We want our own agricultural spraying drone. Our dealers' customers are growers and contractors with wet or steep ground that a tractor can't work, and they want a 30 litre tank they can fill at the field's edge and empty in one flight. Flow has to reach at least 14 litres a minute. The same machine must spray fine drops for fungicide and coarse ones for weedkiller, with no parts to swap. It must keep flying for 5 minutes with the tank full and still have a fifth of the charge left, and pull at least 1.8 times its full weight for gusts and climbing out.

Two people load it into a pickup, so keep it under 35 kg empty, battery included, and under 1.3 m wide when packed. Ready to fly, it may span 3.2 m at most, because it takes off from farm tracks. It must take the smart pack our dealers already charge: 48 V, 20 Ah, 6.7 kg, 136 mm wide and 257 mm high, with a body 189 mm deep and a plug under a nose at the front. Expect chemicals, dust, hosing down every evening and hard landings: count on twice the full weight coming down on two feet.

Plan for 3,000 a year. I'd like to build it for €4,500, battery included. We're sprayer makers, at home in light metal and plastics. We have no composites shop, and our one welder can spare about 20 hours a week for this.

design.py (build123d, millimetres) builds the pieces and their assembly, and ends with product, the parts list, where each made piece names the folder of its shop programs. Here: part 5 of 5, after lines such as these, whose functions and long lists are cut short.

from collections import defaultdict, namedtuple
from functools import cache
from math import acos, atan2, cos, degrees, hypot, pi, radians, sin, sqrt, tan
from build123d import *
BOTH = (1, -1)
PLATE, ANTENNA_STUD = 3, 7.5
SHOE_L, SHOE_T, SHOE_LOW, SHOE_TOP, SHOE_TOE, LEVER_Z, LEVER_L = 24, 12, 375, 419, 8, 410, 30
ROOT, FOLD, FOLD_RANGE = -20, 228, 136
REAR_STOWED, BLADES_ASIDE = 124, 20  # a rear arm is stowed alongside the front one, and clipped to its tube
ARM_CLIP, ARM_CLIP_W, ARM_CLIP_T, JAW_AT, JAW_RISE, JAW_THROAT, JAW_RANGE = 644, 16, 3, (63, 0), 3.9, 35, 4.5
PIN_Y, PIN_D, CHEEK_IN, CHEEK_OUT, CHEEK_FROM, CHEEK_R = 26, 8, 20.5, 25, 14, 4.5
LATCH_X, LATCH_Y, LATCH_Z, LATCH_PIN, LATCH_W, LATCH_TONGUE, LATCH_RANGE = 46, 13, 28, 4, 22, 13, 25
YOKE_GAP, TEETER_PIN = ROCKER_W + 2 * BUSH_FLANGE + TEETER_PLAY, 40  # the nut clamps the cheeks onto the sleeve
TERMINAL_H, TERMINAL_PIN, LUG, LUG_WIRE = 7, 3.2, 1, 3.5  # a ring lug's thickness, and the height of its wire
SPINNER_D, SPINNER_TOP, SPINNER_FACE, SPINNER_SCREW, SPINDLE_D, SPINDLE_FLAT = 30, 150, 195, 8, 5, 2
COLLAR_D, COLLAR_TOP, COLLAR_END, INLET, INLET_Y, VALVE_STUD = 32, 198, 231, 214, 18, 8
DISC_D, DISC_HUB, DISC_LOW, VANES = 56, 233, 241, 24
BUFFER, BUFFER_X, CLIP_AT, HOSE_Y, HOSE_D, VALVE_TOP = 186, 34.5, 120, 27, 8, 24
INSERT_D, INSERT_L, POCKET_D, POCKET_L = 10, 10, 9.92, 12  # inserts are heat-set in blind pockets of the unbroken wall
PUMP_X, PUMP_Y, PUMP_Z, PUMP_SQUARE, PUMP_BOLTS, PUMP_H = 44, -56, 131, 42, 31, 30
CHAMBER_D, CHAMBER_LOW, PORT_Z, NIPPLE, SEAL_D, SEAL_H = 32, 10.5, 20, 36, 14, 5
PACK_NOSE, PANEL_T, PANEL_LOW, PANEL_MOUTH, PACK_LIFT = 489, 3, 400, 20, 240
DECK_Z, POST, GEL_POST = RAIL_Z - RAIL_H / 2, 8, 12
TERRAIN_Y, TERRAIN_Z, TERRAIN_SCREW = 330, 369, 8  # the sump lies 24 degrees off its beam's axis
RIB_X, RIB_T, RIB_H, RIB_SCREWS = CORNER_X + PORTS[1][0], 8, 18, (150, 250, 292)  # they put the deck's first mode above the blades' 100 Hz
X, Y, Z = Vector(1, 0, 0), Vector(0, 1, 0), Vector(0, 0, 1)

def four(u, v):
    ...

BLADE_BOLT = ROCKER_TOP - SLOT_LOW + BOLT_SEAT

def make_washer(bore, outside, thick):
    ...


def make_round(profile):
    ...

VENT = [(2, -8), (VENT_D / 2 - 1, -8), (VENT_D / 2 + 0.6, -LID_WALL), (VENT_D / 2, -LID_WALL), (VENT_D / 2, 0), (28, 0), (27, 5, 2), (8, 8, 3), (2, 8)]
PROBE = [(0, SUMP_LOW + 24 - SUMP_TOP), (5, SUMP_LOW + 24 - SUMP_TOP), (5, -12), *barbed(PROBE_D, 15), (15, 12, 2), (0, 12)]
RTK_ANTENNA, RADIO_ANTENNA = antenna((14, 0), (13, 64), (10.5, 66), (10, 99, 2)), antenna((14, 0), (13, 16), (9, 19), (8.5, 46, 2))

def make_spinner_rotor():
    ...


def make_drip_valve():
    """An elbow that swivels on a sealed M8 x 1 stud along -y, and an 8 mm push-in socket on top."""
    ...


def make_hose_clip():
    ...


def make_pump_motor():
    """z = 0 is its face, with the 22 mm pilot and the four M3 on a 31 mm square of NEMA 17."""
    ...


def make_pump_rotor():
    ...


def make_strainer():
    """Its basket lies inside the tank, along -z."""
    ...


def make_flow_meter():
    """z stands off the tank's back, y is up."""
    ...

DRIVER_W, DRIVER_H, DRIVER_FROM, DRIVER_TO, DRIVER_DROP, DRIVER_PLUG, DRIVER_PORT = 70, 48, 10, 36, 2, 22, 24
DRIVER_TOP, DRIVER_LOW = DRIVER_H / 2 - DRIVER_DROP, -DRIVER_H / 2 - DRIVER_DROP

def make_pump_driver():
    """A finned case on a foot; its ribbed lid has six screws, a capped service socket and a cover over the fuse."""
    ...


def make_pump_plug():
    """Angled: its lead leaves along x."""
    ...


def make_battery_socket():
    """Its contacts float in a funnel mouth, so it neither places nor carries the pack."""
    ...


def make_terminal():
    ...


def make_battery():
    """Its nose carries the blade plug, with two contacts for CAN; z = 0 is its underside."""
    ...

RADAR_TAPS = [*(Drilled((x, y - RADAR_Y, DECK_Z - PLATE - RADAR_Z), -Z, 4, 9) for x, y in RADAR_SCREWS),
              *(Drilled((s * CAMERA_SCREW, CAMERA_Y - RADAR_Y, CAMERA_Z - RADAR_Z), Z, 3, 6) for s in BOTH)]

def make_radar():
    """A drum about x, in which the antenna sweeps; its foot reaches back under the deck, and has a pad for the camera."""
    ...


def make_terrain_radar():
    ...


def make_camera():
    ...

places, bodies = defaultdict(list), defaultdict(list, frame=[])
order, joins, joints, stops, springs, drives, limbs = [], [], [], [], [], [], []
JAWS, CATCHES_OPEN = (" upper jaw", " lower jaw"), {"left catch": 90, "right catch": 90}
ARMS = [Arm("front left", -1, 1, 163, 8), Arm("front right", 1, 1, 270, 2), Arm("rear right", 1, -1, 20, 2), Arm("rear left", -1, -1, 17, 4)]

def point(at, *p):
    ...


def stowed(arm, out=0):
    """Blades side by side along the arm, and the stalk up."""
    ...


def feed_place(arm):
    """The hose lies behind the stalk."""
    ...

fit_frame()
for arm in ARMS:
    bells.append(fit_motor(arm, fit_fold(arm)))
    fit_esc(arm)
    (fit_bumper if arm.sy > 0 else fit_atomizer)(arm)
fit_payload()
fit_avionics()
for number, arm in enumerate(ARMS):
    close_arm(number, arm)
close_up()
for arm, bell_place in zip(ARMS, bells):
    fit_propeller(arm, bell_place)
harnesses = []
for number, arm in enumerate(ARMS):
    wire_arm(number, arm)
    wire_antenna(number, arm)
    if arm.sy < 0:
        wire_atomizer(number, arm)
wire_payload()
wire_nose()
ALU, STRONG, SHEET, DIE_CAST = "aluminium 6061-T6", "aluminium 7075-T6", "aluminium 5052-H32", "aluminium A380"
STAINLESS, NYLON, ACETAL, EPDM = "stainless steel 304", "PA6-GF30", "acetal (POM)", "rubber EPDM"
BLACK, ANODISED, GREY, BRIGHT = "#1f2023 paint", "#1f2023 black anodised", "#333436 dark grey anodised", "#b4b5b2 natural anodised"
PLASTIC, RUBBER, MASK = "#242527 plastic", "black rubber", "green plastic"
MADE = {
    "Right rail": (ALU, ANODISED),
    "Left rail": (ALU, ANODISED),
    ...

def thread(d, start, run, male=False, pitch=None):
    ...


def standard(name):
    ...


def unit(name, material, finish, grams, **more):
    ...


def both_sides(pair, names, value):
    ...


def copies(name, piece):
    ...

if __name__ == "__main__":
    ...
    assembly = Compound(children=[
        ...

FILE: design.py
        *copies("Atomizer spindle", make_spinner_rotor()),  # Atomizer spindle
        *copies("Anti-drip valve", make_drip_valve()),  # Anti-drip valve
        *copies("Hose clip", make_hose_clip()),  # Hose clip
        *copies("Pump motor", make_pump_motor()),  # Pump motor
        *copies("Pump spindle", make_pump_rotor()),  # Pump spindle
        *copies("Pump seal", make_washer(SPINDLE_D, SEAL_D + 0.25, SEAL_H)),  # Pump seal
        *copies("Strainer", make_strainer()),  # Strainer
        *copies("Vent valve", make_round(VENT)),  # Vent valve
        *copies("Level probe", make_round(PROBE)),  # Level probe
        *copies("Flow meter", make_flow_meter()),  # Flow meter
        *copies("Pump driver", make_pump_driver()),  # Pump driver
        *copies("Pump plug", make_pump_plug()),  # Pump plug
        *copies("Battery", make_battery()),  # Battery
        *copies("Battery socket", make_battery_socket()),  # Battery socket
        *copies("Terminal", make_terminal()),  # Terminal
        *copies("RTK antenna", make_round(RTK_ANTENNA)),  # RTK antenna
        *copies("Radio antenna", make_round(RADIO_ANTENNA)),  # Radio antenna
        *copies("Radar", make_radar()),  # Radar
        *copies("Terrain radar", make_terrain_radar()),  # Terrain radar
        *copies("Camera", make_camera()),  # Camera
    ])

    product = {
        "name": "Crop-spraying drone, 30 litres",
        "yearly": 3000,
        "pieces": {
            **{name: {"folder": name.lower().replace(" ", "_"), "material": material, "finish": finish} for name, (material, finish) in MADE.items()},
            "Screw M3x6": standard("ISO7380 M3x6"),
            "Screw M3x8": standard("ISO7380 M3x8"),
            "Screw M4x6": standard("ISO7380 M4x6"),
            "Screw M4x8": standard("ISO7380 M4x8"),
            "Screw M4x12": standard("ISO7380 M4x12"),
            "Screw M4x16": standard("ISO7380 M4x16"),
            "Screw M4x30": standard("ISO7380 M4x30"),
            "Screw M4x35": standard("ISO7380 M4x35"),
            "Screw M4x45": standard("ISO7380 M4x45"),
            "Screw M5x12": standard("ISO7380 M5x12"),
            "Screw M5x40": standard("ISO7380 M5x40"),
            "Screw M5x45": standard("ISO7380 M5x45"),
            "Screw M5x50": standard("ISO7380 M5x50"),
            "Screw M5x60": standard("ISO7380 M5x60"),
            "Screw M6x30": standard("ISO7380 M6x30"),
            "Screw M6x35": standard("ISO7380 M6x35"),
            "Cap screw M3x40": standard("ISO4762 M3x40"),
            "Cap screw M5x12": standard("ISO4762 M5x12"),
            "Cap screw M5x90": standard("ISO4762 M5x90"),
            "Cap screw M6x12": standard("ISO4762 M6x12"),
            "Cap screw M6x16": standard("ISO4762 M6x16"),
            "Tapping screw 2.9x9.5": standard("TAPPING 2.9x9.5"),
            "Tapping screw 3.5x9.5": standard("TAPPING 3.5x9.5"),
            "Set screw M6x8": standard("ISO4026 M6x8"),
            "Arm rivet": standard("RIVET 4x6.9"),  # a blind rivet, set from outside
            "Tray rivet": {"bought": "RIVET 4x5.4", "material": SHEET, "finish": "aluminium"},  # a blind rivet, set from outside
            "Long rivet": standard("RIVET 4x10"),  # a blind rivet, set from outside
            "Antenna nut": standard("ISO4035 M8x1"),
            "Nut M4": standard("ISO10511 M4"),
            "Nut M5": standard("ISO7040 M5"),
            "Nut M6": standard("ISO7040 M6"),
            "Washer M6": standard("ISO7089 M6"),
            "Disc spring": unit("disc spring washer DIN 2093 A12.5, free height 1, 600 N at 0.8", "stainless spring steel 301", "stainless steel", 0.5, flexible=True),  # drawn flat
            "Blade spring": unit("wave spring washer 12.4x22x0.25, free height 1.3, 120 N at 0.7", STAINLESS, "stainless steel", 0.6, flexible=True),
            "Catch spring": unit("wave spring washer 8.4x15x0.25, free height 1.4, 80 N at 0.7", STAINLESS, "stainless steel", 0.3, flexible=True),  # drawn flat at its fitted height
            "Clamping lever": unit("adjustable clamping lever M6x12, 30 mm handle", STAINLESS, "stainless steel", 20, threads=[thread(6, (0, 0, 0), Z * -SHOE_T, True)]),
            "Latch pin": unit("hinge pin 4x24, knurled at one end", STAINLESS, "stainless steel", 2.4),
            "Bearing inner ring": standard("BEARING 6002"),
            "Bearing outer ring": standard("BEARING 6002"),
            "Pump O-ring": {"bought": "ORING 35x1.2"},
            "Fold pin": unit("shoulder screw ISO 7379 8x50 M6, 12.9, zinc flake", "alloy steel 42CrMo4", "zinc steel", 27, threads=[thread(6, (0, 0, -2 * CHEEK_OUT), Z * -11, True)]),
            "Teeter pin": unit("shoulder screw ISO 7379 8x40 M6", STAINLESS, "stainless steel", 23, threads=[thread(6, (0, 0, -TEETER_PIN), Z * -11, True)]),
            "Blade bolt": unit("shoulder screw ISO 7379 8x25 M6, 12.9, zinc flake", "alloy steel 42CrMo4", "zinc steel", 17, threads=[thread(6, (0, 0, -BLADE_BOLT), Z * -11, True)]),
            "Shaft washer": unit("large washer ISO 7093 M6", STAINLESS, "stainless steel", 3),
            "Catch washer": unit("large washer ISO 7093 M5", STAINLESS, "stainless steel", 1.5),
            "Circlip": unit("circlip DIN 472 32x1.2", "spring steel", "blackened steel", 3, flexible=True),
            "Blade washer": unit("PTFE thrust washer 12x24x0.5", "PTFE", "white plastic", 0.5),
            "Fold bush": unit("flanged bronze bush 8x10x12", "phosphor bronze", "bronze", 4),
            "Teeter bush": unit("flanged PTFE-lined bronze bush 12x14x12", "phosphor bronze", "bronze", 5),
            "Tank insert": unit("flanged knurled heat-set insert M5", STAINLESS, "stainless steel", 5, threads=[thread(5, (0, 0, 1), Z * (-INSERT_L - 1))]),  # drawn at the knurl's mean diameter
            "Standoff": unit("hexagon spacer M3x8 male-female", "brass C360", "brass", 2, threads=[thread(3, (0, 0, 0), Z * -PLATE, True), thread(3, (0, 0, POST), Z * -6)]),
            "Gel mount": unit("silicone gel vibration mount 7x12 M3 male-female, 0.15 N/mm", "silicone", "grey rubber", 1.5,  # the flight board floats at 18 Hz
                              threads=[thread(3, (0, 0, 0), Z * -PLATE, True), thread(3, (0, 0, GEL_POST), Z * -5.5)]),
            "Socket rest": unit("nylon hexagon spacer M3x8 male-female", "PA6", "white plastic", 0.3, threads=[thread(3, (0, 0, 0), Z * -PLATE, True)]),
            "Outlet bush": unit("tank sealing bush 24x28x3", "rubber FKM", RUBBER, 3),
            "Tank bush": unit("tank sealing bush 16x20x3", "rubber FKM", RUBBER, 2),
            "Breather": unit("push-in float breather 16 mm", "PP", PLASTIC, 5),
            "Drain cock": unit("push-in drain cock 16 mm", "PP", "light grey plastic", 4),  # drawn shut, in one piece
            "Deck grommet": unit("split rubber grommet 2.8x9x3", EPDM, RUBBER, 1),
            "Vent plug": unit("snap-in membrane vent 9 mm, IP67", EPDM, RUBBER, 1),  # the barometer breathes through it
            "Hose grommet": unit("rubber grommet 8x12x2", EPDM, RUBBER, 1),
            "Cable bushing": unit("rubber sleeve grommet 17x20x20", EPDM, RUBBER, 3),
            "Bar plug": unit("ribbed tube end plug 40x40", "LDPE", PLASTIC, 7),
            "Thermal pad": unit("self-adhesive soft silicone thermal pad 2 mm, 6 W/mK", "silicone", "grey rubber", 6),
            "Stator": unit("frameless outer-rotor motor 105x22, 24 slots 28 poles, 80 rpm/V, 45 mOhm, 48 V 1800 W (4.7 kW for 10 s)", "copper", "copper", 720),  # laminations and windings on an aluminium carrier

            "Magnets": unit("frameless outer-rotor motor 105x22, 24 slots 28 poles, 80 rpm/V, 45 mOhm, 48 V 1800 W (4.7 kW for 10 s)", "mild steel S235", "nickel", 172),
            "Atomizer motor": unit("sealed brushless motor 30x45 with driver, 48 V 150 W", ALU, "aluminium", 135,
                                   threads=[thread(3, (s * SPINNER_SCREW, 0, -SPINNER_FACE), Z * 6) for s in BOTH]),
            "Atomizer spindle": unit("sealed brushless motor 30x45 with driver, 48 V 150 W", STAINLESS, "stainless steel", 14, threads=[thread(4, (0, 0, 0.5 - DISC_LOW), Z * -6.5, True)]),
            "Anti-drip valve": unit("anti-drip swivel elbow M8x1 with sealing ring, 8 mm push-in", "PP-GF30", PLASTIC, 9, threads=[thread(8, (0, 0, 0), Y * -VALVE_STUD, True)]),
            "Hose clip": unit("hose spacer clip 28/8", "PA6", PLASTIC, 2, flexible=True),
            "Pump motor": unit("brushless motor 42x42, 48 V 105 W", ALU, BLACK, 255,
                               threads=[thread(3, (x, y, 0), Z * -10) for x, y in four(PUMP_BOLTS / 2, PUMP_BOLTS / 2)]),
            "Pump spindle": unit("brushless motor 42x42, 48 V 105 W", STAINLESS, "stainless steel", 9),
            "Pump seal": unit("shaft seal 5x14x5", "rubber FKM", RUBBER, 2),
            "Strainer": unit("tank outlet strainer with two hose tails", "PP", "light grey plastic", 20),
            "Vent valve": unit("snap-in umbrella vent valve 16 mm", "silicone", "#b5443a plastic", 12),
            "Level probe": unit("capacitive level probe 270 mm, 5 V", "PP", PLASTIC, 50),
            "Flow meter": unit("two-channel ultrasonic flow meter 2 x 10 L/min, 5 V", "PP", "dark grey plastic", 90),
            "Pump driver": unit("sealed dual brushless driver with CAN, 48 V 2 x 3 A", ALU, BLACK, 170,
                                threads=[thread(12, (s * DRIVER_PLUG, DRIVER_LOW, DRIVER_PORT), Y * 10) for s in BOTH]),
            "Pump plug": unit("sealed angled plug M12 3-pin", "PA6", "white plastic", 10, threads=[thread(12, (0, 0, 0), Z * -8, True)]),
            "Battery": unit("smart lithium battery 13S 48 V 20 Ah with BMS protection, thermistor, fuse, power switch and CAN", "PC-ABS", "#85868a plastic", 6700),
            "Battery socket": unit("floating blind-mate battery socket 250 A (500 A for 10 s) with two data contacts", "PBT-GF30 V0", PLASTIC, 60),
            "Terminal": unit("board screw terminal M4 85 A", "brass C360", "tin", 4, threads=[thread(4, (0, 0, TERMINAL_H), Z * (0.5 - TERMINAL_H))]),
            "RTK antenna": unit("helical RTK GNSS antenna, M8x1 stud", "ASA", PLASTIC, 45, threads=[thread(8, (0, 0, 0), Z * -ANTENNA_STUD, True)]),
            "Radio antenna": unit("radio link stub antenna, M8x1 stud", "ASA", PLASTIC, 20, threads=[thread(8, (0, 0, 0), Z * -ANTENNA_STUD, True)]),
            "Radar": unit("imaging radar module, CAN, 12 V 6 W", "ASA", "#14172b plastic", 240,
                          threads=[thread(hole.d, hole.at, hole.along * hole.depth) for hole in RADAR_TAPS]),
            "Terrain radar": unit("radar altimeter module, CAN, 12 V 2 W", "ASA", PLASTIC, 90,
                                  threads=[thread(4, (s * (RIB_X - RIB_T / 2), y, 0), X * (-10 * s)) for s, y in four(1, TERRAIN_SCREW)]),
            "Camera": unit("sealed pilot camera with its own 5.8 GHz video transmitter and aerial, 12 V 2.4 W", "ASA", PLASTIC, 35),
        },
        "joins": joins,  # every screw without a lock nut also takes threadlocker
        "bodies": bodies, "joints": joints, "stops": stops, "springs": springs, "limbs": limbs, "drives": drives,
        "harnesses": harnesses, "order": order, "balances": True,
        "tools": [{"on": "Tank-1", "at": [0, 43, 244], "payload_kg": 30}],
        "carries": [{"on": [*(f"Tank lug-{k}" for k in range(1, 5)), "Tank saddle-1", "Tank saddle-2"], "newtons": 295}],
        "spec": {"grams": 30000, "volts": 48,  # empty, with the battery: an estimate
                 "loads": [{"on": f"Motor mount-{k + 1}", "newtons": 300, "way": [0, 0, 1]} for k in range(len(ARMS))],
                 "flows": [{"of": "water", "bar": 1.5, "bore": 4, "in": point(feed_place(arm), 0, HOSE_Y, VALVE_TOP - INLET - 2), "out": point(feed_place(arm), 0, -9, 2 - COLLAR_END)}
                           for arm in ARMS if arm.sy < 0]},  # the last stretch of the way from tank, pump and meter
        "show": [
            {"move": {joint: value for arm in ARMS for joint, value in stowed(arm, BLADES_ASIDE).items()}, "seconds": 0.8},
            {"move": {arm.name + " latch": LATCH_RANGE for arm in ARMS} | CATCHES_OPEN, "seconds": 0.3},
            {"move": both_sides("front", [" fold"], FOLD_RANGE) | {"battery": PACK_LIFT}, "seconds": 0.6},
            {"move": both_sides("rear", [" fold"], REAR_STOWED - 8) | both_sides("rear", JAWS, JAW_RANGE), "seconds": 0.6},
            *({"move": both_sides("rear", names, angle), "seconds": 0.15} for names, angle in (([" fold"], REAR_STOWED), (JAWS, 0), (JAWS, JAW_RANGE))),
            {"move": both_sides("rear", [" fold"], 0), "seconds": 0.6},
            {"move": both_sides("front", [" fold"], 0) | both_sides("rear", JAWS, 0) | {"battery": 0}, "seconds": 0.6},
            {"move": {joint: 0 for arm in ARMS for joint in (*stowed(arm), arm.name + " latch")} | {"left catch": 0, "right catch": 0}, "seconds": 1},
            {"move": {**{arm.name + " rotor": -720 * arm.sx * arm.sy for arm in ARMS}, "rear left disc": 1080, "rear right disc": -1080, "left pump": -720, "right pump": 720},
             "seconds": 2, "steady": True},
        ],
    }
